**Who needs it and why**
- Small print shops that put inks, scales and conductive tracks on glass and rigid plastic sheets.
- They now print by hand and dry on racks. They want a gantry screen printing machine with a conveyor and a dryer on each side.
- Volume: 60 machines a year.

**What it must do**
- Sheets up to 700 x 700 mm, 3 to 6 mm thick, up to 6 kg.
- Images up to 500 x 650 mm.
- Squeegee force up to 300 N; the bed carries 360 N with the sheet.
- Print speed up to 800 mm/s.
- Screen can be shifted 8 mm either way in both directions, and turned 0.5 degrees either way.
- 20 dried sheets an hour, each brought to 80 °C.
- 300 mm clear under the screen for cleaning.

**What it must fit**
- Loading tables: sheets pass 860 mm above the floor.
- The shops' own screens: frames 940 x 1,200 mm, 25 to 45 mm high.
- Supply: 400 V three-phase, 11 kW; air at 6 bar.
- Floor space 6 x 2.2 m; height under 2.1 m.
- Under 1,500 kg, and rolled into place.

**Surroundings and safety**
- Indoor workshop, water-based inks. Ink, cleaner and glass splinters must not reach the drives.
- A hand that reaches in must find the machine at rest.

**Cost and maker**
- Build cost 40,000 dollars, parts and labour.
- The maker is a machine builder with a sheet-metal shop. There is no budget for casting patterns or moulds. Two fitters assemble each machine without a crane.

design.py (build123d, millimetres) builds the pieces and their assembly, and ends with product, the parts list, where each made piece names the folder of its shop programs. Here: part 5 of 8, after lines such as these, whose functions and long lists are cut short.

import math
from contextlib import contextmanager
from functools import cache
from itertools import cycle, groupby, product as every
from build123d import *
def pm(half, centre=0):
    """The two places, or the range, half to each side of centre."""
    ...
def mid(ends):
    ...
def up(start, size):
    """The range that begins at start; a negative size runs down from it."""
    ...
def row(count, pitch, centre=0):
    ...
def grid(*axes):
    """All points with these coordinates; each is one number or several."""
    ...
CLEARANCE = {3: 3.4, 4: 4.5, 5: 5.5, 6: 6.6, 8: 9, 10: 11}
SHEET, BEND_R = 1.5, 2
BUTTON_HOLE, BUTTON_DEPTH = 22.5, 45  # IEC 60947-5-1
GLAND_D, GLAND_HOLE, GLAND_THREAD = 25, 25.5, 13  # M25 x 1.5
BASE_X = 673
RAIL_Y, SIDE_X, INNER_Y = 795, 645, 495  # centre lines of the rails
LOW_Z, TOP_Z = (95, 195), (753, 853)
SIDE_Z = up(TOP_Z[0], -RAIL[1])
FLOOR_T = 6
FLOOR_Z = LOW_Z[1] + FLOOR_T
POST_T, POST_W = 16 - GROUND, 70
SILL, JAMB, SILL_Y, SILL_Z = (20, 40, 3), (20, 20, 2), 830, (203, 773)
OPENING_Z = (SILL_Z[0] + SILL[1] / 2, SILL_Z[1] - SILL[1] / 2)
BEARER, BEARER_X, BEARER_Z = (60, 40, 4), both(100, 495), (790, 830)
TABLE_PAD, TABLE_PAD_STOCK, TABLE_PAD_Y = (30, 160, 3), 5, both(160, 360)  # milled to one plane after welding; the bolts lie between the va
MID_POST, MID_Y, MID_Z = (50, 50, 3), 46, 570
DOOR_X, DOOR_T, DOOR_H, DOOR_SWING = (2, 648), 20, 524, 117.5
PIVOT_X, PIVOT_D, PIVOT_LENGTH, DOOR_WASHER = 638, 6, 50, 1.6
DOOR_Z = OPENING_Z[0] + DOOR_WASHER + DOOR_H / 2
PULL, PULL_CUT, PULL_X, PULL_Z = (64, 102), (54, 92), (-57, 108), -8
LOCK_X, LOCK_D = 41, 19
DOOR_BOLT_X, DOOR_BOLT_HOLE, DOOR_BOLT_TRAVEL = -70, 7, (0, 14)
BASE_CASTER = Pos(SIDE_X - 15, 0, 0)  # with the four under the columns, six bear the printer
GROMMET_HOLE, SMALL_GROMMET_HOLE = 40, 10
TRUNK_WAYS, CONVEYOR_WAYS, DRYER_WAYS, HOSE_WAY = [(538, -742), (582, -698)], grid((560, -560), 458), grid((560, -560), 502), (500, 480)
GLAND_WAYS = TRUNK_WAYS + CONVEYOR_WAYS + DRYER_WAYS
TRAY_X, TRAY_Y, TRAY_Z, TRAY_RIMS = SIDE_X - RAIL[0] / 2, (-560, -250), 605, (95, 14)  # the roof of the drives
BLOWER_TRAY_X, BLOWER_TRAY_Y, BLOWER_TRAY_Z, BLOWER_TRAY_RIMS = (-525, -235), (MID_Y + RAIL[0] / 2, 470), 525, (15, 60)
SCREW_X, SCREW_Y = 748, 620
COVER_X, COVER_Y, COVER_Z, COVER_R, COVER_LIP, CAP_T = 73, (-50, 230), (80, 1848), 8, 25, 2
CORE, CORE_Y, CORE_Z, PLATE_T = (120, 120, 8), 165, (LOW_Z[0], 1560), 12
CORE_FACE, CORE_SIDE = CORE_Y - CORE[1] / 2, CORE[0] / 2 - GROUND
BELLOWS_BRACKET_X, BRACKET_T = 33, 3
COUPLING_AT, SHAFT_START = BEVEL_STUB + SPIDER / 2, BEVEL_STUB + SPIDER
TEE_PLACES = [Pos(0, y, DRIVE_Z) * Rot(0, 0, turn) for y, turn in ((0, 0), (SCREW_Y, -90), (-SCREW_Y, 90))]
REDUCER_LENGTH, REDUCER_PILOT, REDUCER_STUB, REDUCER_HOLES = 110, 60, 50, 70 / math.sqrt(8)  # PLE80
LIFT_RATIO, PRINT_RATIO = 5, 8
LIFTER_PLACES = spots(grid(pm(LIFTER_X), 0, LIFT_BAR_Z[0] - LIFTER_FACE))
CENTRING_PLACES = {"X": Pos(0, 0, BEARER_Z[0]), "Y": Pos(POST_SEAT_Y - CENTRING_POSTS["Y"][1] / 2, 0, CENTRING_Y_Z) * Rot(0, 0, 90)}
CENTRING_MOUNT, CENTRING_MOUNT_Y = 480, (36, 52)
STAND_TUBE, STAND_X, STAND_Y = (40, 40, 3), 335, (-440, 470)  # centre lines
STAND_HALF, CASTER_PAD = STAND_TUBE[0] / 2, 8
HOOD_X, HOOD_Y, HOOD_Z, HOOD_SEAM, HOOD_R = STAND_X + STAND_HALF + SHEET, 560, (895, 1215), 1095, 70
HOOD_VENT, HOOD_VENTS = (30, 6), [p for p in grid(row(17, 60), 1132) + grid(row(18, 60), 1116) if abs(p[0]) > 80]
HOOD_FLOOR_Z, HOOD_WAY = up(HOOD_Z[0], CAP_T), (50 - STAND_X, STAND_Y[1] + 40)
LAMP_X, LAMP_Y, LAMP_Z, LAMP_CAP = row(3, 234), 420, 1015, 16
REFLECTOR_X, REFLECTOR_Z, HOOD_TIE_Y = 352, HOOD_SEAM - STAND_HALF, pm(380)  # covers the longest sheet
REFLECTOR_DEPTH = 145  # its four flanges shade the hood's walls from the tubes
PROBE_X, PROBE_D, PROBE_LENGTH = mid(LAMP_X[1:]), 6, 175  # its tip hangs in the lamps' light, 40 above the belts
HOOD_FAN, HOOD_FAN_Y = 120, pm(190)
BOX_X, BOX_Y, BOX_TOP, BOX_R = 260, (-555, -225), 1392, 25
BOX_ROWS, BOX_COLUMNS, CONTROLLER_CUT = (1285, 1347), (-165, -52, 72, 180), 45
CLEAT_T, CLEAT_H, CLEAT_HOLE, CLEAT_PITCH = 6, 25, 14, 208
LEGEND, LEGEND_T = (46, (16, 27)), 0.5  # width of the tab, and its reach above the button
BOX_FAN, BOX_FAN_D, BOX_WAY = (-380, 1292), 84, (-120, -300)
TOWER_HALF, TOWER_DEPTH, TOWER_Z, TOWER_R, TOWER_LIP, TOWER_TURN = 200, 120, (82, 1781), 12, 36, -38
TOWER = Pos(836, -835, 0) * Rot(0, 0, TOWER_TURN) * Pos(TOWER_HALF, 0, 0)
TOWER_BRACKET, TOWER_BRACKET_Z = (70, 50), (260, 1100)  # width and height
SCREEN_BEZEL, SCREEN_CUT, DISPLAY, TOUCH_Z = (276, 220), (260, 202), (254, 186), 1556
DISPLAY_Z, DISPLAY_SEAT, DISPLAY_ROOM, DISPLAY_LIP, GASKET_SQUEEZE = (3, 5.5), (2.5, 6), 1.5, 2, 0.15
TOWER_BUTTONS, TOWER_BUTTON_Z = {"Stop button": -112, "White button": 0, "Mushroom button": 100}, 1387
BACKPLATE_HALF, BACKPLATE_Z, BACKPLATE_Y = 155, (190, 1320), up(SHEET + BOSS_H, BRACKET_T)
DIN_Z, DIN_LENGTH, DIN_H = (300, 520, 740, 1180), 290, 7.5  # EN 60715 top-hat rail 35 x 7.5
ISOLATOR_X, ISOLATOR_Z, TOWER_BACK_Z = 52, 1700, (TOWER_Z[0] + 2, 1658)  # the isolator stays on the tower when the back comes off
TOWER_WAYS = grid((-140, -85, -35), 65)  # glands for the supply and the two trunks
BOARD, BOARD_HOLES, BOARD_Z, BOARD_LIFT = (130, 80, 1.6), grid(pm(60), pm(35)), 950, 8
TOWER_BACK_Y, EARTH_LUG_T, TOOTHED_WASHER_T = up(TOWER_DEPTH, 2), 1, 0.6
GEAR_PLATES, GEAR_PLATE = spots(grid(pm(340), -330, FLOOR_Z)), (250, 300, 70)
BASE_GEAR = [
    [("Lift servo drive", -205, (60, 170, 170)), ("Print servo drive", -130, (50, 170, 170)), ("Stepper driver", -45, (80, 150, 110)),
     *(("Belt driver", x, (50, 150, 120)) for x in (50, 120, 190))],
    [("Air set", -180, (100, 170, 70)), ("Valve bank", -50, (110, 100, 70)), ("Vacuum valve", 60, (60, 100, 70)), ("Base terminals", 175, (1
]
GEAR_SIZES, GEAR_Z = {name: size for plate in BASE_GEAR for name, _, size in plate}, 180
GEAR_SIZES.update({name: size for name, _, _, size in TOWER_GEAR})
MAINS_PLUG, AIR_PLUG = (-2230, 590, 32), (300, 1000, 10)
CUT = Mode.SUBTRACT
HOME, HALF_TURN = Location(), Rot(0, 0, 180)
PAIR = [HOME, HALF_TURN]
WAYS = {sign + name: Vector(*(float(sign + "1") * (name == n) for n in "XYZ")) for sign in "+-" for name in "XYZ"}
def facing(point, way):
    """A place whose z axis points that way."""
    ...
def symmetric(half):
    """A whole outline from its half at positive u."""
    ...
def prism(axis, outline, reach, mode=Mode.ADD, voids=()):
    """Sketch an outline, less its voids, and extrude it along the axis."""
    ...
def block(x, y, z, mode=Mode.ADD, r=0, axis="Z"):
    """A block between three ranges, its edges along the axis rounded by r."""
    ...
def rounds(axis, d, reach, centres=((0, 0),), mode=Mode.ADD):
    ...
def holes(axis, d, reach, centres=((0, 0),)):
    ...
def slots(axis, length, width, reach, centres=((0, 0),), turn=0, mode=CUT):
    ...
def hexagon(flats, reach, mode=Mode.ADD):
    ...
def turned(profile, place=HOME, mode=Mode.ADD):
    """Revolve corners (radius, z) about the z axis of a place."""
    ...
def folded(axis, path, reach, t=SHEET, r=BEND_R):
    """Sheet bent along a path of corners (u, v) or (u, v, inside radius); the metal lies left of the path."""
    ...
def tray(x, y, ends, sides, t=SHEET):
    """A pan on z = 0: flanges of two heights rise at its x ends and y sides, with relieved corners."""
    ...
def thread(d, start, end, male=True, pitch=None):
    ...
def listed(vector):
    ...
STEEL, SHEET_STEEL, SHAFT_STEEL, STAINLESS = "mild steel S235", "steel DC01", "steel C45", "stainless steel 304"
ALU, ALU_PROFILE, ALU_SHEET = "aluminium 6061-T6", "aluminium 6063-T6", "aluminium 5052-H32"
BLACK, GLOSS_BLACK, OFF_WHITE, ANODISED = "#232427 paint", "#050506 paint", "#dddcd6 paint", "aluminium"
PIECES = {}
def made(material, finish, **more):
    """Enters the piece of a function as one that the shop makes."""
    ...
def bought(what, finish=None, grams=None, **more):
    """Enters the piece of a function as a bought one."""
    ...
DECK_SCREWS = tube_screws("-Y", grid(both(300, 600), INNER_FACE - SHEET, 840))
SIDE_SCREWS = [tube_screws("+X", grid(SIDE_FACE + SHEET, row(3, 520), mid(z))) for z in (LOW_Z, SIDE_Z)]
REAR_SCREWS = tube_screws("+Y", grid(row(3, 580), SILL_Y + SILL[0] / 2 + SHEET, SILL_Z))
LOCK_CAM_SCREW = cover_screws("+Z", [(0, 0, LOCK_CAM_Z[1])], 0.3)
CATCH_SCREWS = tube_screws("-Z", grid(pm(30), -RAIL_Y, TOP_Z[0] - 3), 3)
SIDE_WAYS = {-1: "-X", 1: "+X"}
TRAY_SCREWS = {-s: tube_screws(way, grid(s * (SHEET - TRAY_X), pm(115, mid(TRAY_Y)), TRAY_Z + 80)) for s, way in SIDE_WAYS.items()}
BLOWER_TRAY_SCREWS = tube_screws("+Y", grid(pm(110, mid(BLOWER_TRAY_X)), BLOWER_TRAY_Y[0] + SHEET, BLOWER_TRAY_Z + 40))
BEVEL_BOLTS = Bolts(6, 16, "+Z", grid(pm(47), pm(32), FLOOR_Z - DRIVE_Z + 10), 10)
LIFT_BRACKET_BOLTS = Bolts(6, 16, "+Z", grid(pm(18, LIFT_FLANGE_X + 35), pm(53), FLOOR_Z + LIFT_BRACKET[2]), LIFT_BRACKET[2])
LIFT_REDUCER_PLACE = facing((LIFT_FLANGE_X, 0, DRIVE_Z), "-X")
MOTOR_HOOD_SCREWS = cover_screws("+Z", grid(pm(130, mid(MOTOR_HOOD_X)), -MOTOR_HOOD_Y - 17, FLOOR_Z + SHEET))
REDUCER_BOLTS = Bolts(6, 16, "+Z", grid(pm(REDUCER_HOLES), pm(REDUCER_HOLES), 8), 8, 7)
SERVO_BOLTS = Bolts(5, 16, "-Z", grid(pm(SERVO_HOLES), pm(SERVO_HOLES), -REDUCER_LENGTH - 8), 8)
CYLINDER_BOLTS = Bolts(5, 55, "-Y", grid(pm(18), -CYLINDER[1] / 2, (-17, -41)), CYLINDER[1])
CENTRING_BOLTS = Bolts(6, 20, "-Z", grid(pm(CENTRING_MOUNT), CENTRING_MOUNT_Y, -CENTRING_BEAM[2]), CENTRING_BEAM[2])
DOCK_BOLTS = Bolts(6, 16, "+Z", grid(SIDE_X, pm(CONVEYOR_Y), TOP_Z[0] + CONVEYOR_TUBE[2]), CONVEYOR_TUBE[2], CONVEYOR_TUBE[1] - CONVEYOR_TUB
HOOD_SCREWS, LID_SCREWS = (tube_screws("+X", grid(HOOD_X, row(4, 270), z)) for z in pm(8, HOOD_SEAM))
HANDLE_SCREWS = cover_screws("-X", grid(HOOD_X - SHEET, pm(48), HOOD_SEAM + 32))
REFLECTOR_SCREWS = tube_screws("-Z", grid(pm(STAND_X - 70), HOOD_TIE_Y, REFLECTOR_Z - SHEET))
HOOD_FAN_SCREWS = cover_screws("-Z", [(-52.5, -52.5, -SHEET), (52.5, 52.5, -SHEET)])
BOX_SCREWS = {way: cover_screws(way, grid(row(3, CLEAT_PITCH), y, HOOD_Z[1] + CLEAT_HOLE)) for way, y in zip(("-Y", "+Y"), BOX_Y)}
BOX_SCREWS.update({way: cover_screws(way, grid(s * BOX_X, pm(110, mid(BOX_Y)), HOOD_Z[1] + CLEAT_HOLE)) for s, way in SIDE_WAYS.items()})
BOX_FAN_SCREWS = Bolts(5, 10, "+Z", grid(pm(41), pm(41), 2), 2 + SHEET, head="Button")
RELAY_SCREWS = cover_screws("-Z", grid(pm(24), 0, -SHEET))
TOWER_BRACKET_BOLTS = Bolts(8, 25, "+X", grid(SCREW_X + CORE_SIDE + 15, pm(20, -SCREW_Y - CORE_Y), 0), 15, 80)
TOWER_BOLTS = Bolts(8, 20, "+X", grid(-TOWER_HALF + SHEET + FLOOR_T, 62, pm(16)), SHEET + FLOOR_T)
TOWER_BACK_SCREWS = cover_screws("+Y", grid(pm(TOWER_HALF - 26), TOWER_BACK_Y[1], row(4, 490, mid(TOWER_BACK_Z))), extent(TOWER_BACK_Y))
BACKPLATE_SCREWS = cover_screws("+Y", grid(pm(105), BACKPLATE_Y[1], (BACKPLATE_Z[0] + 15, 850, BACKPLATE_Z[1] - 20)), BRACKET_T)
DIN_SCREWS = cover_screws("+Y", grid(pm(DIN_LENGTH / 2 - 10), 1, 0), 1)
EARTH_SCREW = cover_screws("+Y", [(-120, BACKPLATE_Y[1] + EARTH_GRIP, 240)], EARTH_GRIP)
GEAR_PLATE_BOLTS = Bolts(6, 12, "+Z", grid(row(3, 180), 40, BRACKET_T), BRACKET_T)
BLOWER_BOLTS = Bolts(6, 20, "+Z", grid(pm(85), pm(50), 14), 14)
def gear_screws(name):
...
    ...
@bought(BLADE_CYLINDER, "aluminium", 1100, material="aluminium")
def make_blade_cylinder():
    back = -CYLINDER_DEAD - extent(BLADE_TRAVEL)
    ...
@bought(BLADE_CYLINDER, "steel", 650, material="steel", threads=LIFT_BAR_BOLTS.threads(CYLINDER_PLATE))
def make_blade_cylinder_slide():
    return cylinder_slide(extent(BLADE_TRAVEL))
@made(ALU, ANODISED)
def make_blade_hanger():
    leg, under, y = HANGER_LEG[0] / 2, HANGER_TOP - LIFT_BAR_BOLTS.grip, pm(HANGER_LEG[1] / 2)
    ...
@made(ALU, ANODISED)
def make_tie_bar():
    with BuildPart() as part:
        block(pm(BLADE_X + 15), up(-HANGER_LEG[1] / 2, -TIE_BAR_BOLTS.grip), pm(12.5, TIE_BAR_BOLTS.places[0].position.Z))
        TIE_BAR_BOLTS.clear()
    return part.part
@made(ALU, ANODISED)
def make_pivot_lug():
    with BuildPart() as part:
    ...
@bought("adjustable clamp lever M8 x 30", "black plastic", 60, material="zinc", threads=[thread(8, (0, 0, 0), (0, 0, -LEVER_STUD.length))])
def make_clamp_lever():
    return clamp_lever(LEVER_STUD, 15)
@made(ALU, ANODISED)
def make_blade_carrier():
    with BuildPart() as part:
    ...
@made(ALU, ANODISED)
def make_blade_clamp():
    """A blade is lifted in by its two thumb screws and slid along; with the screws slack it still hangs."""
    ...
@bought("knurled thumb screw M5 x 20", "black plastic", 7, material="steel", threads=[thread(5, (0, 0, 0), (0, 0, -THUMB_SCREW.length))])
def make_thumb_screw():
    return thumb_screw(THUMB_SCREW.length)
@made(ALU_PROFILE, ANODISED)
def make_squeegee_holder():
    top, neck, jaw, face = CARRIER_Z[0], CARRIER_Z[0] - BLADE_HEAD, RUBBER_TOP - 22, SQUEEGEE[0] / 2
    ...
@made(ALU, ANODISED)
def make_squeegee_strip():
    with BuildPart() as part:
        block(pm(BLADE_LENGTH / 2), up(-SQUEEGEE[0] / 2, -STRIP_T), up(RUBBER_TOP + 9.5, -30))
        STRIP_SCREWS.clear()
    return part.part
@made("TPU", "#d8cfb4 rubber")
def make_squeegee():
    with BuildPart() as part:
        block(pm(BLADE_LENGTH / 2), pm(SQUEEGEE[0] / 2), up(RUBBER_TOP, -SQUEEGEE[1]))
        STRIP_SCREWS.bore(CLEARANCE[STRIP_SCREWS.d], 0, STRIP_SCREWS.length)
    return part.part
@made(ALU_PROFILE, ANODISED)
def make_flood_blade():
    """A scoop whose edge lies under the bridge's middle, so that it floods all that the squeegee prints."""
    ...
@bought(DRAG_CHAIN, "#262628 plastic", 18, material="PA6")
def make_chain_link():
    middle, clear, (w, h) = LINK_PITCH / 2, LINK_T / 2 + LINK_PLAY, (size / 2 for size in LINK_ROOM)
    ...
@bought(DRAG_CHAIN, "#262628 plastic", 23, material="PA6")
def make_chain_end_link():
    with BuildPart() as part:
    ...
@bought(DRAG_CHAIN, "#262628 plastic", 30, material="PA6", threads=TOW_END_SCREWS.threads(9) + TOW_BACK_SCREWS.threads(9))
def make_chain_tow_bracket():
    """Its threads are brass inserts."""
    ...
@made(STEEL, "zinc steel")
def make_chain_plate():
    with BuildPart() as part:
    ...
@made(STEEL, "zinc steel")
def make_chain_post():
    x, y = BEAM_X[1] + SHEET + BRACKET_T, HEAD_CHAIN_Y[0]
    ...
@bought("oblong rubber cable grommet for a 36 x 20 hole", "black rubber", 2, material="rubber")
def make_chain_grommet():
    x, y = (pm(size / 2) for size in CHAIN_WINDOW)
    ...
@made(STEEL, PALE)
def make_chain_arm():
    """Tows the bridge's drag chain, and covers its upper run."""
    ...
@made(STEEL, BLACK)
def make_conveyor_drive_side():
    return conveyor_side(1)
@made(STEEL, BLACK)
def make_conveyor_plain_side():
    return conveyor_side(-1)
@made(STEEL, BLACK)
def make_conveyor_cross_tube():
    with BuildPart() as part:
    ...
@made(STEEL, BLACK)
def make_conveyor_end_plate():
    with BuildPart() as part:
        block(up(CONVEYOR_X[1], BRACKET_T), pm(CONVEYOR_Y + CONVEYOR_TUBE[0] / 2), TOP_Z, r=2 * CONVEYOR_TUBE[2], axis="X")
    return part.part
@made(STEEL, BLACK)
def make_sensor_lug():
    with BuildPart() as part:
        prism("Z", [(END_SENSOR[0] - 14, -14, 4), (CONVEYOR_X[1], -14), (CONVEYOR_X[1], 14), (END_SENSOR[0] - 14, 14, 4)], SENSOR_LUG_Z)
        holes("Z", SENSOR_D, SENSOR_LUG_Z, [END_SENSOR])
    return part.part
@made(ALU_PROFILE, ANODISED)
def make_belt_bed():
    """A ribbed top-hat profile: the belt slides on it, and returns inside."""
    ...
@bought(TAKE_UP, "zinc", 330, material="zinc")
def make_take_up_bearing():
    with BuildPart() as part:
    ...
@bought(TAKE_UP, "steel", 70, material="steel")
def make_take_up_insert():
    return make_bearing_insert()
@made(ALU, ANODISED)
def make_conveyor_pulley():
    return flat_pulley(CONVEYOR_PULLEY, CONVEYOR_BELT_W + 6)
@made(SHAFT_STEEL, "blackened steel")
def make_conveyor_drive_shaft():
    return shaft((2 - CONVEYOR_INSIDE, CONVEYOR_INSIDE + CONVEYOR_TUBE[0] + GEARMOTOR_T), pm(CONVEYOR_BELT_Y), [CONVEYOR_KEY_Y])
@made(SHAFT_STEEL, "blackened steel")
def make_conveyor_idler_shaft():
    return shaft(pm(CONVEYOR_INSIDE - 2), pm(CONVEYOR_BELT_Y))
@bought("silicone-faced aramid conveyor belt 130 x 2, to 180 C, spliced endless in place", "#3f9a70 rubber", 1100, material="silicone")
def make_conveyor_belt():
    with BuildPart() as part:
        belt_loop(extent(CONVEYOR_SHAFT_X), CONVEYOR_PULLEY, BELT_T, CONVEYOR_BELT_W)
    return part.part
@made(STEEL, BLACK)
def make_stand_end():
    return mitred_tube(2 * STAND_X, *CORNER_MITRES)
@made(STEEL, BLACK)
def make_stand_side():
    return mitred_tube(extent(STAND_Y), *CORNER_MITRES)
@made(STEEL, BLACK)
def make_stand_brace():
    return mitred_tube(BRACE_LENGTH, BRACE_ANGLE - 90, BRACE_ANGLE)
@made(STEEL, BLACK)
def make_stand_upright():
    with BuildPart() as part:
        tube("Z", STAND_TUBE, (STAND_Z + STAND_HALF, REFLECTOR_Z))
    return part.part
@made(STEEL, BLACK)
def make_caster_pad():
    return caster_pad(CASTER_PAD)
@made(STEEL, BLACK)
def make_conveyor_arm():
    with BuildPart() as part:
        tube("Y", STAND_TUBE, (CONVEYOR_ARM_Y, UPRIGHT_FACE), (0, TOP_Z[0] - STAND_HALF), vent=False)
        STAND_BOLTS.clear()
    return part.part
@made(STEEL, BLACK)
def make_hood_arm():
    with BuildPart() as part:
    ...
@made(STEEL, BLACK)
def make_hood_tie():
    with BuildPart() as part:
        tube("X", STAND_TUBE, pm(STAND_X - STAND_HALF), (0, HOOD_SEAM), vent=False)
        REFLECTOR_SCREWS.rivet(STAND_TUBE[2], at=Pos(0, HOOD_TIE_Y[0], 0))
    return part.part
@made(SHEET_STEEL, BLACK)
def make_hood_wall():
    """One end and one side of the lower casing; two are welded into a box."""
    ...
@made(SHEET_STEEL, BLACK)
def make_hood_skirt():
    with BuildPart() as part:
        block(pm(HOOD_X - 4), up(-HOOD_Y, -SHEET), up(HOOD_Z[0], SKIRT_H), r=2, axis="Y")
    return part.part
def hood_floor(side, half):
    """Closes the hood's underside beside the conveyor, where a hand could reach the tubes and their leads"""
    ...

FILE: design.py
@made(SHEET_STEEL, BLACK)
def make_front_hood_floor():
    with BuildPart() as part:
        hood_floor(-1, STAND_X + 7)
    return part.part


@made(SHEET_STEEL, BLACK)
def make_rear_hood_floor():
    with BuildPart() as part:
        hood_floor(1, STAND_X - STAND_HALF - 2)
        holes("Z", GLAND_HOLE, HOOD_FLOOR_Z, [HOOD_WAY])
    return part.part


def arch(half, low, top, r, reach):
    folded("Y", [(half, low), (half, top), (-half, top), (-half, low)], reach, r=r - SHEET)


def arch_end(half, low, top, r):
    """The plate that closes an arch, about y = 0."""
    prism("Y", symmetric([(half, low), (half, top, r)]), pm(SHEET / 2))


@made(SHEET_STEEL, BLACK)
def make_hood_lid():
    with BuildPart() as part:
        arch(HOOD_X, HOOD_SEAM + 1.5, HOOD_Z[1], HOOD_R, pm(HOOD_Y - SHEET))
        holes("Z", GROMMET_HOLE, pm(5, HOOD_Z[1]), [BOX_WAY])
        slots("X", *HOOD_VENT, pm(HOOD_X), HOOD_VENTS)
        RELAY_SCREWS.clear(at=HEATER_RELAY_PLACE.inverse())
        for turn in PAIR:
            LID_SCREWS.clear(at=turn)
            HANDLE_SCREWS.clear(at=turn)
    return part.part


HEATER_RELAY_PLACE = Pos(40, mid(BOX_Y) + 40, HOOD_Z[1])
BOX_FAN_PLACE = facing((BOX_X, *BOX_FAN), "+X")


@made(SHEET_STEEL, BLACK)
def make_lid_front():
    with BuildPart() as part:
        arch_end(HOOD_X, HOOD_SEAM + 1.5, HOOD_Z[1], HOOD_R)
    return part.part


@made(SHEET_STEEL, BLACK)
def make_lid_back():
    with BuildPart() as part:
        add(make_lid_front())
        slots("Y", 60, 8, pm(SHEET), grid(row(15, 30), HOOD_SEAM + 60), turn=90)  # air inlet
    return part.part


@bought("bridge handle, 96 mm centres, M5", "black plastic", 30, material="PA6-GF30", threads=HANDLE_SCREWS.threads(12))
def make_lid_handle():
    x, z = HOOD_X, HANDLE_SCREWS.places[0].position.Z
    with BuildPart() as part:
        prism("Z", [(x, -56), (x + 32, -56, 12), (x + 32, 56, 12), (x, 56), (x, 40), (x + 22, 40, 5), (x + 22, -40, 5), (x, -40)], pm(9, z))
        HANDLE_SCREWS.tap(12)
    return part.part


@made(ALU_SHEET, "polished aluminium")
def make_reflector():
    with BuildPart() as pan:
        tray(pm(REFLECTOR_X), pm(LAMP_Y), REFLECTOR_DEPTH, REFLECTOR_DEPTH)
    with BuildPart() as part:
        add(facing((0, 0, REFLECTOR_Z), "-Z") * pan.part)
        holes("Y", LAMP_CAP + 0.2, pm(LAMP_Y), grid(LAMP_X, LAMP_Z))
        holes("Z", HOOD_FAN - 8, pm(5, REFLECTOR_Z), grid(0, HOOD_FAN_Y))
        REFLECTOR_SCREWS.clear()
        holes("Z", CLEARANCE[PROBE_D], pm(5, REFLECTOR_Z), [(PROBE_X, 0)])
        RELAY_SCREWS.clear(at=Pos(-PROBE_X, 0, -REFLECTOR_Z))
        for y in HOOD_FAN_Y:
            HOOD_FAN_SCREWS.clear(at=Pos(0, y, -REFLECTOR_Z))
    return part.part


@bought("medium-wave infrared quartz heater tube 230 V 1300 W, with ceramic caps and spring clips", "#e8e2d8 plastic", 160, material="glass")
def make_heater_tube():
    r, end = LAMP_CAP / 2, LAMP_Y + 14
    with BuildPart() as part:
        turned([(0, -end), (r, -end), (r, 12 - LAMP_Y), (6, 12 - LAMP_Y), (6, LAMP_Y - 12), (r, LAMP_Y - 12), (r + 0.5, LAMP_Y - SHEET), (r, LAMP_Y - SHEET),
                (r, LAMP_Y), (r + 4, LAMP_Y), (r + 4, end), (0, end)])
    return part.part


def axial_fan(size, depth, screws, at=HOME):
    """Frame and impeller are one piece"""
    with BuildPart() as part:
        block(pm(size / 2), pm(size / 2), (0, depth), r=5)
        holes("Z", size - 6, (0, depth))
        rounds("Z", 0.42 * size, (0, depth))
        with Locations((0, 0, depth / 2)), PolarLocations(0.34 * size, 7):
            Box(0.29 * size, 0.6 * depth, 1.5, rotation=(40, 0, 0))
        screws.tap(depth, at=at)
    return part.part


@bought("all-metal axial fan 120 x 38, 230 V 20 W", "black paint", 550, material="aluminium", threads=HOOD_FAN_SCREWS.threads(12))
def make_hood_fan():
    return axial_fan(HOOD_FAN, 38, HOOD_FAN_SCREWS)


BOX_FAN_SEAT = Pos(0, 0, -SHEET - 25)


@bought("axial fan 92 x 25, 230 V 12 W", "black paint", 260, material="aluminium", threads=BOX_FAN_SCREWS.threads(12, BOX_FAN_SEAT))
def make_box_fan():
    return axial_fan(92, 25, BOX_FAN_SCREWS, BOX_FAN_SEAT)


@bought("wire finger guard for a 92 mm fan", "chrome", 25, material="steel")
def make_fan_guard():
    with BuildPart() as part:
        with BuildSketch():
            for r in range(44, 8, -8):
                Circle(r)
                Circle(r - 2.5, mode=CUT)
            for turn in pm(45):
                SlotOverall(116, 3, rotation=turn)
            with GridLocations(82, 82, 2, 2):
                Circle(5)
        extrude(amount=2)
        BOX_FAN_SCREWS.clear()
    return part.part


def screwed_module(size):
    """A potted module on a plate, screwed from behind."""
    with BuildPart() as part:
        block(pm(size[0] / 2), pm(size[1] / 2), (0, size[2]), r=3)
        RELAY_SCREWS.tap(12)
    return part.part


@bought("three-phase solid-state relay 400 V 10 A on its heat sink, with contactor, fuses and terminals", "aluminium", 650, material="aluminium", threads=RELAY_SCREWS.threads(12))
def make_heater_relay():
    return screwed_module((110, 90, 95))


@bought("black-sheathed probe 6 x 175 on a ceramic block, with thermocouple K and a cut-out 150 C 16 A in its tip", "white plastic", 90, material="ceramic", threads=RELAY_SCREWS.threads(12))
def make_thermal_cutout():
    with BuildPart() as part:
        add(screwed_module((64, 24, 18)))
        rounds("Z", PROBE_D, (-PROBE_LENGTH, 0))
    return part.part


@made(STEEL, BLACK)
def make_box_cleat():
    with BuildPart() as part:
        block(pm(BOX_X - 30), pm(CLEAT_T / 2), up(HOOD_Z[1], CLEAT_H))
        BOX_SCREWS["-Y"].tap(CLEAT_T, at=Pos(0, BOX_Y[0] + SHEET + CLEAT_T / 2, 0))
    return part.part


SIDE_CLEAT_X = BOX_X - SHEET - CLEAT_T / 2


@made(STEEL, BLACK)
def make_side_cleat():
    with BuildPart() as part:
        block(pm(CLEAT_T / 2), (BOX_Y[0] + 35, BOX_Y[1] - 35), up(HOOD_Z[1], CLEAT_H))
        BOX_SCREWS["+X"].tap(CLEAT_T, at=Pos(SIDE_CLEAT_X, 0, 0))
    return part.part


@made(SHEET_STEEL, BLACK)
def make_box_shell():
    with BuildPart() as part:
        arch(BOX_X, HOOD_Z[1], BOX_TOP, BOX_R, (BOX_Y[0] + SHEET, BOX_Y[1] - SHEET))
        holes("X", BOX_FAN_D, pm(5, BOX_X), [BOX_FAN])
        BOX_FAN_SCREWS.clear(at=BOX_FAN_PLACE.inverse())
        for way in SIDE_WAYS.values():
            BOX_SCREWS[way].clear()
    return part.part


def box_end():
    arch_end(BOX_X, HOOD_Z[1], BOX_TOP, BOX_R)
    BOX_SCREWS["-Y"].clear(at=Pos(0, BOX_Y[0] + SHEET / 2, 0))


BOX_CONTROLS = [("Stop button", 0, 1), ("Green button", 0, 0), ("Red button", 1, 1), ("Green button", 1, 0), ("Selector", 2, 0), ("Dial", 3, 1), ("Selector", 3, 0)]
BOX_LEGENDS = [(0, 1), (0, 0), (1, 0), (2, 0)]
CONTROLLER_Z = BOX_ROWS[1] - 10


@made(SHEET_STEEL, BLACK)
def make_box_front():
    with BuildPart() as part:
        box_end()
        holes("Y", BUTTON_HOLE, pm(SHEET), [(BOX_COLUMNS[c], BOX_ROWS[r]) for _, c, r in BOX_CONTROLS])
        block(pm(CONTROLLER_CUT / 2, BOX_COLUMNS[2]), pm(SHEET), pm(CONTROLLER_CUT / 2, CONTROLLER_Z), CUT)  # DIN 43700, 48 x 48
    return part.part


@made(SHEET_STEEL, BLACK)
def make_box_back():
    with BuildPart() as part:
        box_end()
        slots("Y", 80, 6, pm(SHEET), grid(row(8, 20, -130), BOX_TOP - 80), turn=90)  # air outlet
    return part.part


def panel_instrument(bezel, cut, depth, proud, r):
    """A bezel on z = 0, a body that passes the cut-out, and the clips that catch behind the sheet."""
    w, h = cut[0] / 2, cut[1] / 2
    with BuildPart() as part:
        block(pm(bezel[0] / 2), pm(bezel[1] / 2), (0, proud), r=r)
        chamfer(part.edges().group_by(Axis.Z)[-1], 1.5)
        block(pm(w - 0.15), pm(h - 0.15), (-depth, 0))
        prism("Y", symmetric([(w + 0.5, -SHEET), (w - 0.15, -8)]), pm(0.3 * h))
    return part.part


@bought("PID temperature controller 48 x 48, 230 V 5 W, with panel clips", "#15202e plastic", 130, material="PC")
def make_temperature_controller():
    with BuildPart() as part:
        add(panel_instrument((48, 48), (CONTROLLER_CUT, CONTROLLER_CUT), 70, 6, 2))
        block(pm(19), (-6, 19), (5.5, 6), CUT)
        rounds("Z", 6, (6, 7), grid(row(4, 10), -15))
    return part.part


BUTTON_THREAD = [thread(22, (0, 0, 0), (0, 0, -14), pitch=1)]


def panel_button(head):
    """A 22 mm operator on the panel's face, with its contacts and terminals behind; head is its profile above the bezel."""
    with BuildPart() as part:
        turned([(0, -BUTTON_DEPTH), (10.4, -BUTTON_DEPTH), (10.4, -14), (11, -14), (11, 0), (15, 0), (15, 5, 1), *head])
    return part.part


FLUSH_HEAD = [(12, 5), (12, 11, 2), (0, 11)]


@bought("emergency stop button 22 mm, 40 mm mushroom head, twist to release, two break contacts 230 V 6 A", "#c8281e plastic", 40, material="PA6", threads=BUTTON_THREAD)
def make_stop_button():
    return panel_button([(10, 5), (10, 16), (20, 18), (20, 28, 5), (0, 31)])


@bought("push button 22 mm, red 40 mm mushroom head, 230 V 6 A", "#a8241e plastic", 30, material="PA6", threads=BUTTON_THREAD)
def make_mushroom_button():
    return make_stop_button()


@bought("blank legend plate for 22 mm buttons", "aluminium", 1, material="aluminium")
def make_legend_plate():
    half, (low, top) = LEGEND[0] / 2, LEGEND[1]
    with BuildPart() as part:
        prism("Z", symmetric([(14, -14, 13), (14, low), (half, low, 1), (half, top, 1)]), (0, LEGEND_T))
        holes("Z", BUTTON_HOLE, (0, LEGEND_T))
    return part.part


@bought("push button 22 mm, green, lit, 230 V 6 A", "#1f8a5c plastic", 20, material="PA6", threads=BUTTON_THREAD)
def make_green_button():
    return panel_button(FLUSH_HEAD)


@bought("push button 22 mm, red, lit, 230 V 6 A", "#a8241e plastic", 20, material="PA6", threads=BUTTON_THREAD)
def make_red_button():
    return panel_button(FLUSH_HEAD)


@bought("push button 22 mm, white, lit, 230 V 6 A", "#dcebe2 plastic", 20, material="PA6", threads=BUTTON_THREAD)
def make_white_button():
    return panel_button(FLUSH_HEAD)


@bought("potentiometer 22 mm with knob", "aluminium", 30, material="PA6", threads=BUTTON_THREAD)
def make_dial():
    return panel_button([(10, 5), (9, 22, 1.5), (0, 22)])


@bought("selector switch 22 mm, two positions, 230 V 6 A", "black plastic", 25, material="PA6", threads=BUTTON_THREAD)
def make_selector():
    with BuildPart() as part:
        add(panel_button(FLUSH_HEAD))
        block(pm(3), pm(11), (10, 24), r=2)
    return part.part


BUTTON_NUT_THREAD = [thread(22, (0, 0, 0), (0, 0, -8), False, 1)]


@bought("fixing nut M22 x 1 for push buttons", "dark grey plastic", 3, material="PA6", threads=BUTTON_NUT_THREAD)
def make_button_nut():
    with BuildPart() as part:
        hexagon(28, (-8, 0))
        holes("Z", 22, (-8, 0))
    return part.part


# ---------------------------------------------------------------- tower
@made(SHEET_STEEL, BLACK)
def make_tower_shell():
    w, d = TOWER_HALF, TOWER_DEPTH
    with BuildPart() as part:
        folded("Z", [(TOWER_LIP - w, d), (-w, d), (-w, 0), (w, 0), (w, d), (w - TOWER_LIP, d)], TOWER_Z, r=TOWER_R - SHEET)
        block(pm(SCREEN_CUT[0] / 2), (0, SHEET), pm(SCREEN_CUT[1] / 2, TOUCH_Z), CUT)
        holes("Y", BUTTON_HOLE, (0, SHEET), grid(list(TOWER_BUTTONS.values()), TOWER_BUTTON_Z))
        TOWER_BACK_SCREWS.clinch()
        for z in TOWER_BRACKET_Z:
            TOWER_BOLTS.clear(at=Pos(0, 0, -z))
    return part.part


@made(SHEET_STEEL, BLACK)
def make_tower_cap():
    with BuildPart() as part:
        block(pm(TOWER_HALF), (0, TOWER_DEPTH), (0, CAP_T), r=TOWER_R)
    return part.part


@made(SHEET_STEEL, BLACK)
def make_tower_floor():
    with BuildPart() as part:
        add(make_tower_cap())
        holes("Z", GLAND_HOLE, (0, CAP_T), TOWER_WAYS)
    return part.part


@made(STEEL, BLACK)
def make_tower_spine():
    """Stiffens the side on which the tower hangs."""
    with BuildPart() as part:
        block(up(SHEET - TOWER_HALF, FLOOR_T), pm(40, TOWER_DEPTH / 2), (TOWER_BRACKET_Z[0] - 80, TOWER_BRACKET_Z[1] + 80))
        for z in TOWER_BRACKET_Z:
            TOWER_BOLTS.clear(at=Pos(0, 0, -z))
    return part.part

@made(ALU, BLACK)
def make_tower_bracket():
    """A wedge between the column's core and the tower's side."""
    face, y, corner = SCREW_X + CORE_SIDE, pm(TOWER_BRACKET[0] / 2, -SCREW_Y - CORE_Y), (TOWER * Pos(-TOWER_HALF, 0, 0)).position
    side = [corner.X - (v - corner.Y) * math.tan(math.radians(TOWER_TURN)) for v in y]
    with BuildPart() as part:
        prism("Z", [(face, y[0]), (side[0], y[0]), (side[1], y[1]), (face, y[1])], pm(TOWER_BRACKET[1] / 2))
        TOWER_BRACKET_BOLTS.clear()
        TOWER_BOLTS.tap(at=TOWER.inverse())
    return part.part


TOWER_BACK_X = pm(TOWER_HALF - TOWER_R - 2)


@made(SHEET_STEEL, BLACK)
def make_tower_back():
    with BuildPart() as part:
        block(TOWER_BACK_X, TOWER_BACK_Y, TOWER_BACK_Z, r=3, axis="Y")
        slots("Y", 200, 5, TOWER_BACK_Y, grid(0, row(4, 16, 160) + row(4, 16, 1590)))
        TOWER_BACK_SCREWS.clear()
    return part.part


@made(SHEET_STEEL, BLACK)
def make_isolator_plate():
    with BuildPart() as part:
        block(TOWER_BACK_X, TOWER_BACK_Y, (TOWER_BACK_Z[1] + 2, TOWER_Z[1] - 2), r=3, axis="Y")
        holes("Y", BUTTON_HOLE, TOWER_BACK_Y, [(ISOLATOR_X, ISOLATOR_Z)])
    return part.part


@made("galvanised steel DX51D", "zinc steel")
def make_backplate():
    """Tapped through, as mounting plates are: 3 mm of M5 bear 7 kN, and no screw carries over 50 N."""
    with BuildPart() as part:
        block(pm(BACKPLATE_HALF), BACKPLATE_Y, BACKPLATE_Z, r=3, axis="Y")
        holes("Y", 4.2, BACKPLATE_Y, [(x, BOARD_Z + z) for x, z in BOARD_HOLES])
        BACKPLATE_SCREWS.clear()
        EARTH_SCREW.tap(BRACKET_T)
        for z in DIN_Z:
            DIN_SCREWS.tap(BRACKET_T, at=Pos(0, -BACKPLATE_Y[1], -z))
    return part.part


@bought("top-hat rail 35 x 7.5 x 290, EN 60715", "zinc steel", 95, material="steel")
def make_din_rail():
    section = [(0, 13.5), (DIN_H - 1, 13.5), (DIN_H - 1, 17.5), (DIN_H, 17.5), (DIN_H, 12.5), (1, 12.5)]
    with BuildPart() as part:
        prism("X", section + [(y, -z) for y, z in reversed(section)], pm(DIN_LENGTH / 2))
        DIN_SCREWS.clear()
    return part.part


def rail_module(name):
    """Switchgear that snaps on a top-hat rail, with a step for its terminals above and below."""
    w, h, d = GEAR_SIZES[name]
    side = [(DIN_H, 17.6), (DIN_H - 1, 17.6), (DIN_H - 1, 16.7), (DIN_H - 2.5, 16.7), (DIN_H - 5, 17.6), (DIN_H - 5, h / 2), (0.7 * d, h / 2), (0.7 * d, 0.3 * h), (DIN_H + d - 3, 0.3 * h)]
    with BuildPart() as part:
        prism("X", side + [(y, -z) for y, z in reversed(side)], pm(w / 2))
        holes("Y", 4.5, up(0.7 * d, -5), grid(row(int(w // 18), 18), pm(0.4 * h)))
    return part.part


@bought("terminal blocks 400 V 32 A with earth terminals, for top-hat rail", "#9a9da0 plastic", 350, material="PA6")
def make_tower_terminals():
    return rail_module("Tower terminals")


@bought("four-pole circuit breaker 400 V C25, for top-hat rail", "white plastic", 450, material="PA6")
def make_breaker():
    return rail_module("Breaker")


@bought("one-pole circuit breaker 230 V C6, for top-hat rail", "white plastic", 110, material="PA6")
def make_control_breaker():
    return rail_module("Control breaker")


@bought("four-way electronic fuse 24 V, 2 to 10 A each, for top-hat rail", "#9a9da0 plastic", 130, material="PA6")
def make_fuse_block():
    return rail_module("Fuse block")


@bought("three-phase mains filter 400 V 25 A, for top-hat rail", "aluminium", 800, material="PA6")
def make_mains_filter():
    return rail_module("Mains filter")


@bought("four-pole contactor 400 V 25 A, coil 24 V, with mirror contact, for top-hat rail", "#55585c plastic", 380, material="PA6")
def make_contactor():
    return rail_module("Contactor")


@bought("power supply 230 V to 24 V 15 A, for top-hat rail", "aluminium", 1100, material="PA6")
def make_power_supply():
    return rail_module("Power supply")


@bought("two-channel safety relay 24 V for stop buttons, light curtains and edges, instant and delayed contacts, manual reset, for top-hat rail", "#e2c21c plastic", 250, material="PA6")
def make_safety_relay():
    return rail_module("Safety relay")


@bought("PLC motion controller 24 V, EtherCAT, 32 inputs, 16 outputs, for top-hat rail", "#3b3e44 plastic", 800, material="PA6")
def make_controller():
    return rail_module("Controller")


TOUCHSCREEN = "10 inch touchscreen 24 V 8 W, with panel clips"


def pane(margin, reach, mode=Mode.ADD):
    """The outline of the display's glass, grown by a margin."""
    block(pm(DISPLAY[0] / 2 + margin), pm(DISPLAY[1] / 2 + margin, 7), reach, mode, r=3)


@bought(TOUCHSCREEN, "#b9babc plastic", 850, material="ABS")
def make_touchscreen():
    with BuildPart() as part:
        add(panel_instrument(SCREEN_BEZEL, SCREEN_CUT, 36, 7, 9))
        pane(DISPLAY_ROOM, DISPLAY_SEAT, CUT)
        pane(-DISPLAY_LIP, up(DISPLAY_SEAT[1], 1), CUT)
    return part.part


@bought(TOUCHSCREEN, "#3c3a4a plastic", 250, material="glass")
def make_display():
    with BuildPart() as part:
        pane(0, DISPLAY_Z)
        block(pm(111), pm(64, 16), up(DISPLAY_Z[1], -0.5), CUT)
    return part.part


@bought(TOUCHSCREEN, "black rubber", 6, material="rubber")
def make_display_gasket():
    with BuildPart() as part:
        pane(DISPLAY_ROOM, DISPLAY_SEAT)
        pane(-GASKET_SQUEEZE, (DISPLAY_Z[0] + GASKET_SQUEEZE, DISPLAY_Z[1] - GASKET_SQUEEZE), CUT)
        pane(-DISPLAY_LIP, DISPLAY_SEAT, CUT)
    return part.part


ISOLATOR = "four-pole rotary isolator 400 V 25 A for a 22 mm hole, with lockable handle"


@bought(ISOLATOR, "#c8281e plastic", 60, material="PA6", threads=BUTTON_THREAD)
def make_isolator_handle():
    with BuildPart() as part:
        turned([(0, -14), (11, -14), (11, 0), (30, 0), (30, 12, 2), (0, 12)])
        block(pm(6), pm(28), (11, 32), r=4)
    return part.part


@bought(ISOLATOR, "dark grey plastic", 160, material="PA6", threads=BUTTON_NUT_THREAD)
def make_isolator():
    with BuildPart() as part:
        block(pm(26), pm(28), (-55, 0), r=4)
        holes("Z", 22, (-15, 0))
    return part.part


GLAND = "cable gland M25 x 1.5 for 9 to 17 mm cable, with strain relief and lock nut"


@bought(GLAND, "black plastic", 16, material="PA6", threads=[thread(GLAND_D, (0, 0, 0), (0, 0, -GLAND_THREAD), pitch=1.5)])
def make_cable_gland():
    with BuildPart() as part:
        turned([(0, -GLAND_THREAD), (GLAND_D / 2, -GLAND_THREAD), (GLAND_D / 2, 10), (15, 10), (15, 28, 6), (0, 28)])
        hexagon(33, (0, 5))
        hexagon(33, (10, 20))
        holes("Z", 14.2, (-GLAND_THREAD, 28))
    return part.part


@bought(GLAND, "black plastic", 4, material="PA6", threads=[thread(GLAND_D, (0, 0, 0), (0, 0, -6), male=False, pitch=1.5)])
def make_gland_nut():
    with BuildPart() as part:
        hexagon(32, (-6, 0))
        holes("Z", GLAND_D, (-6, 0))
    return part.part


@bought("toothed lock washer M5, DIN 6797 A", "zinc steel", 0.3, material="spring steel")
def make_toothed_washer():
    with BuildPart() as part:
        rounds("Z", 10, (-TOOTHED_WASHER_T, 0))
        holes("Z", 5.3, (-TOOTHED_WASHER_T, 0))
        holes("Z", 2, (-TOOTHED_WASHER_T, 0), [tuple(place.position)[:2] for place in PolarLocations(5, 8)])
    return part.part


@bought("ring terminal M5 for 4 mm2 earth wire", "tin", 2, material="copper")
def make_earth_lug():
    with BuildPart() as part:
        slots("Z", 24, 10, (-EARTH_LUG_T, 0), [(7, 0)], mode=Mode.ADD)
        holes("Z", 5.3, (-EARTH_LUG_T, 0))
    return part.part


@made("FR4", "green")
def make_output_board():
    """Switches the six solenoid valves."""
    with BuildPart() as part:
        block(pm(BOARD[0] / 2), pm(BOARD[1] / 2), (0, BOARD[2]))
        holes("Z", 3.2, (0, BOARD[2]), BOARD_HOLES)
    return part.part


@bought(f"STANDOFF M3x{BOARD_LIFT}")
def make_board_standoff():
    with BuildPart() as part:
        rounds("Z", 4.2, (0, BOARD_LIFT))
        holes("Z", 3, (0, BOARD_LIFT))
    return part.part


# ---------------------------------------------------------------- drives and air in the base
@made("galvanised steel DX51D", "zinc steel")
def make_drive_plate():
    return gear_plate(BASE_GEAR[0])


@made("galvanised steel DX51D", "zinc steel")
def make_air_plate():
    return gear_plate(BASE_GEAR[1])


def gear_plate(gear):
    half, height, foot = GEAR_PLATE
    with BuildPart() as part:
        folded("X", [(0, height), (0, 0), (foot, 0)], pm(half), BRACKET_T, BRACKET_T + 1)
        GEAR_PLATE_BOLTS.clear()
        for name, x, _ in gear:
            gear_screws(name).tap(BRACKET_T, at=Pos(-x, 0, -GEAR_Z))
    return part.part


def plate_module(name, fins=False):
    """A unit that is screwed to a plate by two ears, with its sockets in front."""
    w, h, d = GEAR_SIZES[name]
    with BuildPart() as part:
        block(pm(w / 2), (-3, 0), pm(h / 2 + 15), r=3, axis="Y")
        block(pm(w / 2), (-d, -3), pm(h / 2), r=2)
        for z in row(3, h / 3.5):
            block(pm(w / 4), up(-d, 6), pm(h / 10, z), CUT)
        for y in row(8, 9, -48) if fins else ():
            block(up(w / 2, -12), pm(2.5, y), pm(h / 2), CUT)
        gear_screws(name).clear()
    return part.part


@bought("servo drive 230 V 1000 W, 17 A peak, EtherCAT, safe stop 1, safe torque off, safe brake output", "#3b3e44 plastic", 1500, material="aluminium")
def make_lift_servo_drive():
    return plate_module("Lift servo drive", fins=True)


@bought("servo drive 230 V 750 W, 14 A peak, EtherCAT, safe stop 1, safe torque off, dynamic brake", "#3b3e44 plastic", 1200, material="aluminium")
def make_print_servo_drive():
    return plate_module("Print servo drive", fins=True)


@bought("four-axis closed-loop stepper driver 24 V, 4 A each, EtherCAT", "black plastic", 700, material="aluminium")
def make_stepper_driver():
    return plate_module("Stepper driver", fins=True)


@bought("brushless motor driver 230 V 120 W, 3 A peak", "#d5d3cc plastic", 600, material="aluminium")
def make_belt_driver():
    return plate_module("Belt driver", fins=True)


@bought("air filter and regulator G1/4 with dump valve and pressure switch 24 V", "#d5d3cc plastic", 750, material="aluminium")
def make_air_set():
    w, h, d = GEAR_SIZES["Air set"]
    with BuildPart() as part:
        block(pm(15), (-3, 0), pm(h / 2 + 15), r=3, axis="Y")
        block(pm(w / 2), (-d + 14, -3), (0, 45), r=4)
        turned([(0, -h / 2), (20, -h / 2, 12), (20, 0), (15, 0), (15, h / 2, 3), (0, h / 2)], Pos(-22, -32, 0))
        rounds("Y", 38, (-d, -d + 14), [(-22, 22)])
        gear_screws("Air set").clear()
    return part.part


@bought("bank of four 5/2 solenoid valves 24 V 2 W, with push-in fittings and silencers", "aluminium", 700, material="aluminium")
def make_valve_bank():
    return plate_module("Valve bank")


@bought("three-way vacuum solenoid valve DN25, 24 V 8 W", "aluminium", 600, material="aluminium")
def make_vacuum_valve():
    return plate_module("Vacuum valve")


@bought("terminal box 400 V 32 A with 10 A branch fuses, earth bar and blower relay", "#9a9da0 plastic", 400, material="PA6")
def make_base_terminals():
    return plate_module("Base terminals")


@bought("side-channel vacuum blower 400 V 400 W, on rubber mounts, with inlet filter and vacuum relief valve set to 120 mbar", "#8d9094 paint", 11000, material="aluminium")
def make_blower():
    with BuildPart() as part:
        block(pm(100), pm(65), (0, BLOWER_BOLTS.grip), r=8)
        rounds("Y", 56, (-110, 80), grid(pm(42), 40))  # silencers
        rounds("Y", 76, (-200, -110), [(42, 40)])  # inlet filter
        rounds("X", 32, (42, 100), [(-88, 40)])  # the relief valve lets cooling air in while the table is covered or shut off
        turned([(0, -130), (62, -130, 12), (62, 70), (115, 70, 25), (115, 135, 25), (0, 135)], facing((0, 0, 125), "+Y"))
        block(pm(35), (-70, 10), (180, 220), r=5)
        BLOWER_BOLTS.clear()
    return part.part


@bought("mains plug IEC 60309, 400 V 32 A, five poles with earth", "#b02a20 plastic", 260, material="PA6")
def make_mains_plug():
    with BuildPart() as part:
        turned([(0, 0), (14, 0), (16, 25), (28, 45), (MAINS_PLUG[2], 100), (MAINS_PLUG[2], 112), (28.5, 112), (28.5, 158), (26, 158), (26, 118), (0, 118)])
        rounds("Z", 6, (118, 154), [tuple(place.position)[:2] for place in PolarLocations(15, 5)])
    return part.part


@bought("quick air coupling plug for 8 mm hose", "brass", 40, material="brass")
def make_air_plug():
    with BuildPart() as part:
        turned([(2.5, 0), (AIR_PLUG[2], 0), (AIR_PLUG[2], 18), (6, 18), (6, 28), (5, 38), (2.5, 38)])
    return part.part


# ---------------------------------------------------------------- assembly plan
PLACES, BODIES, JOINS, ORDER = {}, {"frame": []}, [], [[]]
JOINTS, COUPLES, DRIVES, STOPS, LOOPS, FOLDING, CABLES = [], [], [], [], [], [], []
APPROACH = 300
STANDARDS = {"Cap": "ISO4762", "Button": "ISO7380", "Countersunk": "ISO10642", "Set": "ISO4026"}  # all go in with medium thread lock


def several(things):
    return things if isinstance(things, list) else [things]

class Unit:
    """Places pieces in a unit's coordinates, on one body, and keeps the order in which they go in."""

    def __init__(self, frame=HOME, body="frame"):
        self.frame, self.body = frame, body

    def on(self, body):
        return Unit(self.frame, body)

    def at(self, place):
        return Unit(self.frame * place, self.body)

    def point(self, *p):
        return listed((self.frame * Pos(*p)).position)

    def way(self, name, length=1):
        return listed((self.frame * Pos(WAYS[name] * length)).position - self.frame.position)

    def via(self, *corners):
        """Corners (x, y, z) or (x, y, z, bend radius) of a cable."""
        return [(self.body, Vector(self.point(*c[:3])), sum(c[3:])) for c in corners]

    def route(self, way):
        """A way, a move (way, length), or several moves from the place outward."""
        if isinstance(way, list):
            return {"path": [self.way(*move) for move in way]}
        name, travel = way if isinstance(way, tuple) else (way, APPROACH)
        return {"from": self.way(name), "travel": travel} if name in WAYS else {"in_place": name}

    def copy(self, name, place=HOME):
        PLACES.setdefault(name, []).append(self.frame * place)
        BODIES.setdefault(self.body, []).append(copy := f"{name}-{len(PLACES[name])}")
        return copy

    def step(self, copies, way, **more):
        ORDER[-1].append({"put": copies, **(self.route(way) if ORDER[-1] else {}), **more})
        return copies

    def put(self, name, place=HOME, way="+Z", **joins):
        copy = self.copy(name, place)
        self.step([copy], way)
        join(copy, **joins)
        return copy

    def fit(self, parts, place=HOME, way="+Z"):
        """A bought unit: its parts, each with the body that carries it, go in together."""
        return self.step([self.on(body or self.body).copy(name, place) for name, body in parts.items()], way)

    def screw(self, bolts, *then, only=None, **more):
        """The screws of a pattern, or only those at some of its places; then: further moves outward."""
        PIECES[bolts.name] = {"bought": f"{STANDARDS[bolts.head]} M{bolts.d}x{bolts.length}"}
        out = (bolts.way, bolts.length + bolts.sunk + 5)
        return self.step([self.copy(bolts.name, place) for place in only or bolts.places], [out, *then] if then else out, **more)

    def clinch(self, bolts, sheet, t=SHEET):
        """Self-clinching nuts for these screws, pressed into the far side of the sheet."""
        nuts = [self.copy("Clinch nut", place * Rot(180, 0, 0)) for place in bolts.below(bolts.grip + t)]
        self.at(bolts.places[0]).step(nuts, ("-Z", 10))
        join(sheet, press=nuts)

    def rivet(self, bolts, tubes):
        """Rivet nuts for these screws, set in the tubes in turn."""
        size = {5: "Small", 6: "Medium", 8: "Large"}[bolts.d]
        nuts = self.step([self.copy(f"{size} rivet nut", place) for place in bolts.below(bolts.grip)], (bolts.way, 20))
        for nut, wall in zip(nuts, cycle(several(tubes))):
            join(nut, crimp=wall)

    @contextmanager
    def aside(self, name, way="+Z"):
        ORDER.append([])
        yield self
        steps = ORDER.pop()
        ORDER[-1].append({"group": name, "steps": steps})
        self.step(["@" + name], way)

    def joint(self, name, kind, at, axis, travel=None, moves=None, **more):
        """A joint on this body; gives the unit on the body that moves."""
        limits = {"range": listed(travel)} if travel else {}
        JOINTS.append({"name": name, "type": kind, "on": self.body, "moves": moves or name, "at": self.point(*at), "axis": self.way(axis), **limits, **more})
        return self.on(moves or name)


def join(copy, **joins):
    JOINS.extend([copy, other, kind] for kind, others in joins.items() for other in several(others))


def couple(follows, driver, between, **more):
    COUPLES.append({"follows": follows, "drive": driver, "between": between, **more})


def drive(joint, by, rated, peak, speed, **more):
    DRIVES.append({"joint": joint, "by": by, "rated": rated, "peak": peak, "speed": speed, **more})


def stops(joint, travel, low, high=None):
    STOPS.extend({"joint": joint, "at": round(at, 4), "between": pair} for at, pair in zip(travel, (low, high or low)))


def placed(name, piece):
    return [place * piece for place in PLACES[name]]


MACHINE = Unit()


def weld_base():
    """MIG fillet welds throughout; the frame is coated afterwards."""
    base = MACHINE
    front = base.put("Long rail", Pos(0, -RAIL_Y, mid(LOW_Z)))
    sides = [base.put("Lower side rail", turn * Pos(x, 0, mid(LOW_Z)), weld=front) for turn, x in ((HOME, SIDE_X), (HALF_TURN, SIDE_X), (HOME, 0))]
    lows = [front, base.put("Long rail", Pos(0, RAIL_Y, mid(LOW_Z)), weld=sides)]
    floor = base.put("Floor plate", weld=lows + sides)
    posts = [[base.put("Corner post", Pos(x, y, 0) * PAIR[x < 0], weld=low) for x in pm(BASE_X + POST_T / 2)] for y, low in zip(pm(SCREW_Y + CORE_Y), lows)]
    props = [base.put("Mid post", Pos(x, MID_Y, 0), weld=floor) for x in (SIDE_X, -SIDE_X)]
    middle = base.put("Mid rail", weld=props)
    uppers = [base.put("Upper side rail", turn * Pos(SIDE_X, 0, mid(SIDE_Z)), weld=prop) for turn, prop in zip(PAIR, props)]
    tops = [base.put("Long rail", Pos(0, y, mid(TOP_Z)), weld=ends + uppers) for y, ends in zip(pm(RAIL_Y), posts)]
    inners = [base.put("Inner rail", turn * Pos(0, INNER_Y, mid(TOP_Z)), weld=uppers) for turn in PAIR]
    bearers = [base.put("Table bearer", Pos(x, 0, 0), weld=inners) for x in BEARER_X]
    for (x, bearer), y in every(zip(BEARER_X, bearers), TABLE_PAD_Y):
        base.put("Table pad", Pos(x, y, BEARER_Z[1]), weld=bearer)
    for x, inner in zip((CENTRING_MOUNT, -CENTRING_MOUNT), inners):
        base.at(CENTRING_PLACES["Y"]).put("Centring hanger", Pos(x, mid(CENTRING_MOUNT_Y), 0), "+X" if x > 0 else "-X", weld=inner)
    for y, way, rails in zip(pm(SILL_Y), ("-Y", "+Y"), zip(lows, tops)):
        sills = [base.put("Sill", Pos(0, y, z), way, weld=rail) for z, rail in zip(SILL_Z, rails)]
        for x in pm(BASE_X - JAMB[0] / 2):
            base.put("Jamb", Pos(x, y, 0), way, weld=sills)
    for turn, lower in zip(PAIR, sides):
        base.put("Base caster pad", turn * BASE_CASTER, "-Z", weld=lower)
    for turn, lower, upper, inner in zip(PAIR, sides, uppers, inners):
        for screws, rail in ((SIDE_SCREWS[0], lower), (SIDE_SCREWS[1], upper), (DOCK_BOLTS, upper), (DECK_SCREWS, inner)):
            base.at(turn).rivet(screws, rail)
        fit_caster(base.at(turn * BASE_CASTER))
    for side, upper in zip((1, -1), uppers):
        base.rivet(TRAY_SCREWS[side], upper)
    base.rivet(CATCH_SCREWS, tops[0])
    base.rivet(REAR_SCREWS, sills)
    base.at(CENTRING_PLACES["X"]).rivet(CENTRING_BOLTS, [bearer for bearer in bearers[::3] for _ in CENTRING_MOUNT_Y])
    for place in LIFTER_PLACES:
        base.at(place).rivet(CYLINDER_BOLTS, middle)
    base.rivet(BLOWER_TRAY_SCREWS, middle)
    base.put("Grommet", Pos(*HOSE_WAY, FLOOR_Z), press=floor)
    for way in GLAND_WAYS:
        fit_gland(base.at(Pos(*way, LOW_Z[1])), FLOOR_T)


def fit_gland(unit, wall):
    """A gland that hangs under the unit's origin, and its nut above the wall."""
    unit.put("Cable gland", facing((0, 0, 0), "-Z"), ("-Z", 40))
    unit.put("Gland nut", facing((0, 0, wall), "-Z"), ("+Z", 30))


def close_base():
    MACHINE.put("Drip tray", Pos(0, 0, TRAY_Z), [("-Z", 80), ("+X", 1400)])
    for screws in TRAY_SCREWS.values():
        MACHINE.screw(screws, ("-Z", 50), ("+Y", 1400))
    MACHINE.put("Blower tray", Pos(0, 0, BLOWER_TRAY_Z), ("+Y", 900))
    MACHINE.screw(BLOWER_TRAY_SCREWS)
    for turn in PAIR:
        side = MACHINE.at(turn)
        side.put("Side panel", way="+X")
        for screws in SIDE_SCREWS:
            side.screw(screws)
    MACHINE.put("Rear panel", way=[("-Z", 10), ("+Y", 100)])
    MACHINE.screw(REAR_SCREWS)


def fit_doors():
    catch = MACHINE.put("Door catch", way="-Y")
    MACHINE.screw(CATCH_SCREWS, ("-Z", 20), ("-Y", 200))
    for side, name, axis in ((-1, "Left door", "-Z"), (1, "Right door", "+Z")):
        x = side * PIVOT_X
        leaf = MACHINE.joint(name.lower(), "hinge", (x, -SILL_Y, DOOR_Z), axis, (0, DOOR_SWING), holds_by="hand")
        with leaf.at(facing((0, -SILL_Y - DOOR_T / 2, DOOR_Z), "+Y")).aside(name.lower(), "-Z") as pan:
            skin = pan.put(name)
            if side > 0:
                lock = pan.at(Pos(LOCK_X, -PULL_Z, 0))
                barrel = lock.fit({"Door lock": None, "Lock plug": "door lock"}, way="-Z")
                key = lock.joint("door lock", "hinge", (0, 0, 0), "+Z", holds_by=barrel)  # its quarter-turn stops lie inside
                lock.put("Lock nut", Pos(0, 0, SHEET))
                key.put("Lock cam")
                key.screw(LOCK_CAM_SCREW)
            else:
                latch = pan.at(Pos(DOOR_BOLT_X, -DOOR_H / 2, 0))
                bolt = latch.fit({"Door bolt": None, "Door bolt pin": "door bolt"}, way=[("+Y", 20), ("+Z", 50)])
                latch.joint("door bolt", "slide", (0, 0, DOOR_T / 2), "-Y", DOOR_BOLT_TRAVEL, holds_by=bolt)
                join(bolt[0], weld=skin)
                stops("door bolt", DOOR_BOLT_TRAVEL, bolt[::-1])
            pan.put("Door pull", Pos(PULL_X[side > 0], -PULL_Z, 0) * PAIR[side > 0], "-Z", snap=skin)
        for z in (OPENING_Z[0], DOOR_Z + DOOR_H / 2):
            MACHINE.put("Door washer", Pos(x, -SILL_Y, z), "-Y")
        MACHINE.put("Door pivot", Pos(x, -SILL_Y, OPENING_Z[0] - SILL[1]), ("-Z", 100), press="Sill-1")
        MACHINE.put("Door pivot", Pos(x, -SILL_Y, OPENING_Z[1] + SILL[1] - PIVOT_LENGTH), press="Sill-2")
        STOPS.append({"joint": name.lower(), "at": 0, "between": [skin, catch]})


def fit_decks():
    for turn in PAIR:
        MACHINE.at(turn).put("Deck", way=[("+Z", 40), ("+Y", 500)])
        MACHINE.at(turn).screw(DECK_SCREWS)


def fit_reducer(unit, axis, output, ratio):
    """The reducer of the "Lift" or "Print" axis. Gives its input and its output shaft."""
    rotor = unit.joint(f"{axis.lower()} rotor", "hinge", (0, 0, -REDUCER_LENGTH), "+Z").body
    _, sun, stub = unit.fit({f"{axis} reducer": None, f"{axis} sun": rotor, f"{axis} reducer output": output}, way="-Z")
    unit.screw(REDUCER_BOLTS)
    couple(rotor, output, [sun, stub], ratio=ratio, unit=True)
    return sun, stub


def fit_servo(unit, axis, sun):
    motor = unit.fit({f"{axis} motor": None, f"{axis} rotor": f"{axis.lower()} rotor"}, way="-Z")
    unit.screw(SERVO_BOLTS)
    join(sun, clamp=motor[1])
    return motor


def fit_line_shaft(unit, name, stub, reach):
    """A shaft with a coupling at each end, along the unit's +Y from a gearbox. Gives the far coupling."""
    way = [("+Y", 32), ("+Z", 80)]
    near = unit.put("Jaw coupling", facing((0, COUPLING_AT, 0), "+Y"), way, clamp=stub)
    bar = unit.put(name, way=way)
    join(near, clamp=bar)
    return unit.put("Jaw coupling", facing((0, reach - COUPLING_AT, 0), "+Y"), way, clamp=bar)


def fit_lift_drive():
    """Gives the couplings that wait for the columns."""
    centre = MACHINE.at(TEE_PLACES[0])
    spine = centre.joint("lift spine", "hinge", (0, 0, 0), "+Y")
    feed = centre.joint("lift input", "hinge", (COUPLING_AT, 0, 0), "-X")
    _, pinion, through = centre.fit({"Tee gearbox": None, "Tee input": feed.body, "Tee output": spine.body}, way=[("+Z", 40), ("-Y", 1000)])
    centre.screw(BEVEL_BOLTS, ("+Z", 80), ("-Y", 1000))
    couple(feed.body, spine.body, [pinion, through], ratio=-1, unit=True)
    coupling = feed.put("Jaw coupling", facing((COUPLING_AT, 0, 0), "+X"), "+X", clamp=pinion)
    with MACHINE.aside("lift motor", [("+X", 60), ("+Z", 40), ("-Y", 1000)]):
        MACHINE.put("Lift motor bracket")
        seat = MACHINE.at(LIFT_REDUCER_PLACE)
        sun, stub = fit_reducer(seat, "Lift", feed.body, LIFT_RATIO)
        motor = fit_servo(seat, "Lift", sun)
    MACHINE.screw(LIFT_BRACKET_BOLTS, ("+Z", 80), ("-Y", 1000))
    MACHINE.put("Motor hood", way=[("+Z", 90), ("-Y", 1000)])
    MACHINE.screw(MOTOR_HOOD_SCREWS, ("+Z", 80), ("-Y", 1000))
    join(coupling, clamp=stub)
    drive("head lift", motor, 7000, 14000, 100, brake=True)
    waiting = {}
    for end, place, hands in (("rear", TEE_PLACES[1], ("right", "left")), ("front", TEE_PLACES[2], ("left", "right"))):
        coupling = fit_line_shaft(spine.at(PAIR[end == "front"]), "Short line shaft", through, SCREW_Y)
        tee = MACHINE.at(place)
        cross = tee.joint(f"{end} lift shaft", "hinge", (0, 0, 0), "+Y")
        _, pinion, arms = tee.fit({"Tee gearbox": None, "Tee input": spine.body, "Tee output": cross.body}, way=[("-X", 32), ("+Z", 40), ("-X", 400)])
        tee.screw(BEVEL_BOLTS, ("+Z", 80), ("-X", 400))
        join(coupling, clamp=pinion)
        if end == "rear":
            couple(spine.body, cross.body, [pinion, arms], ratio=-1, unit=True)
        else:
            couple(cross.body, spine.body, [arms, pinion], ratio=1, unit=True)
        for hand, turn in zip(hands, PAIR):
            waiting[f"{hand} {end}"] = fit_line_shaft(cross.at(turn), "Long line shaft", arms, SCREW_X)
    return waiting
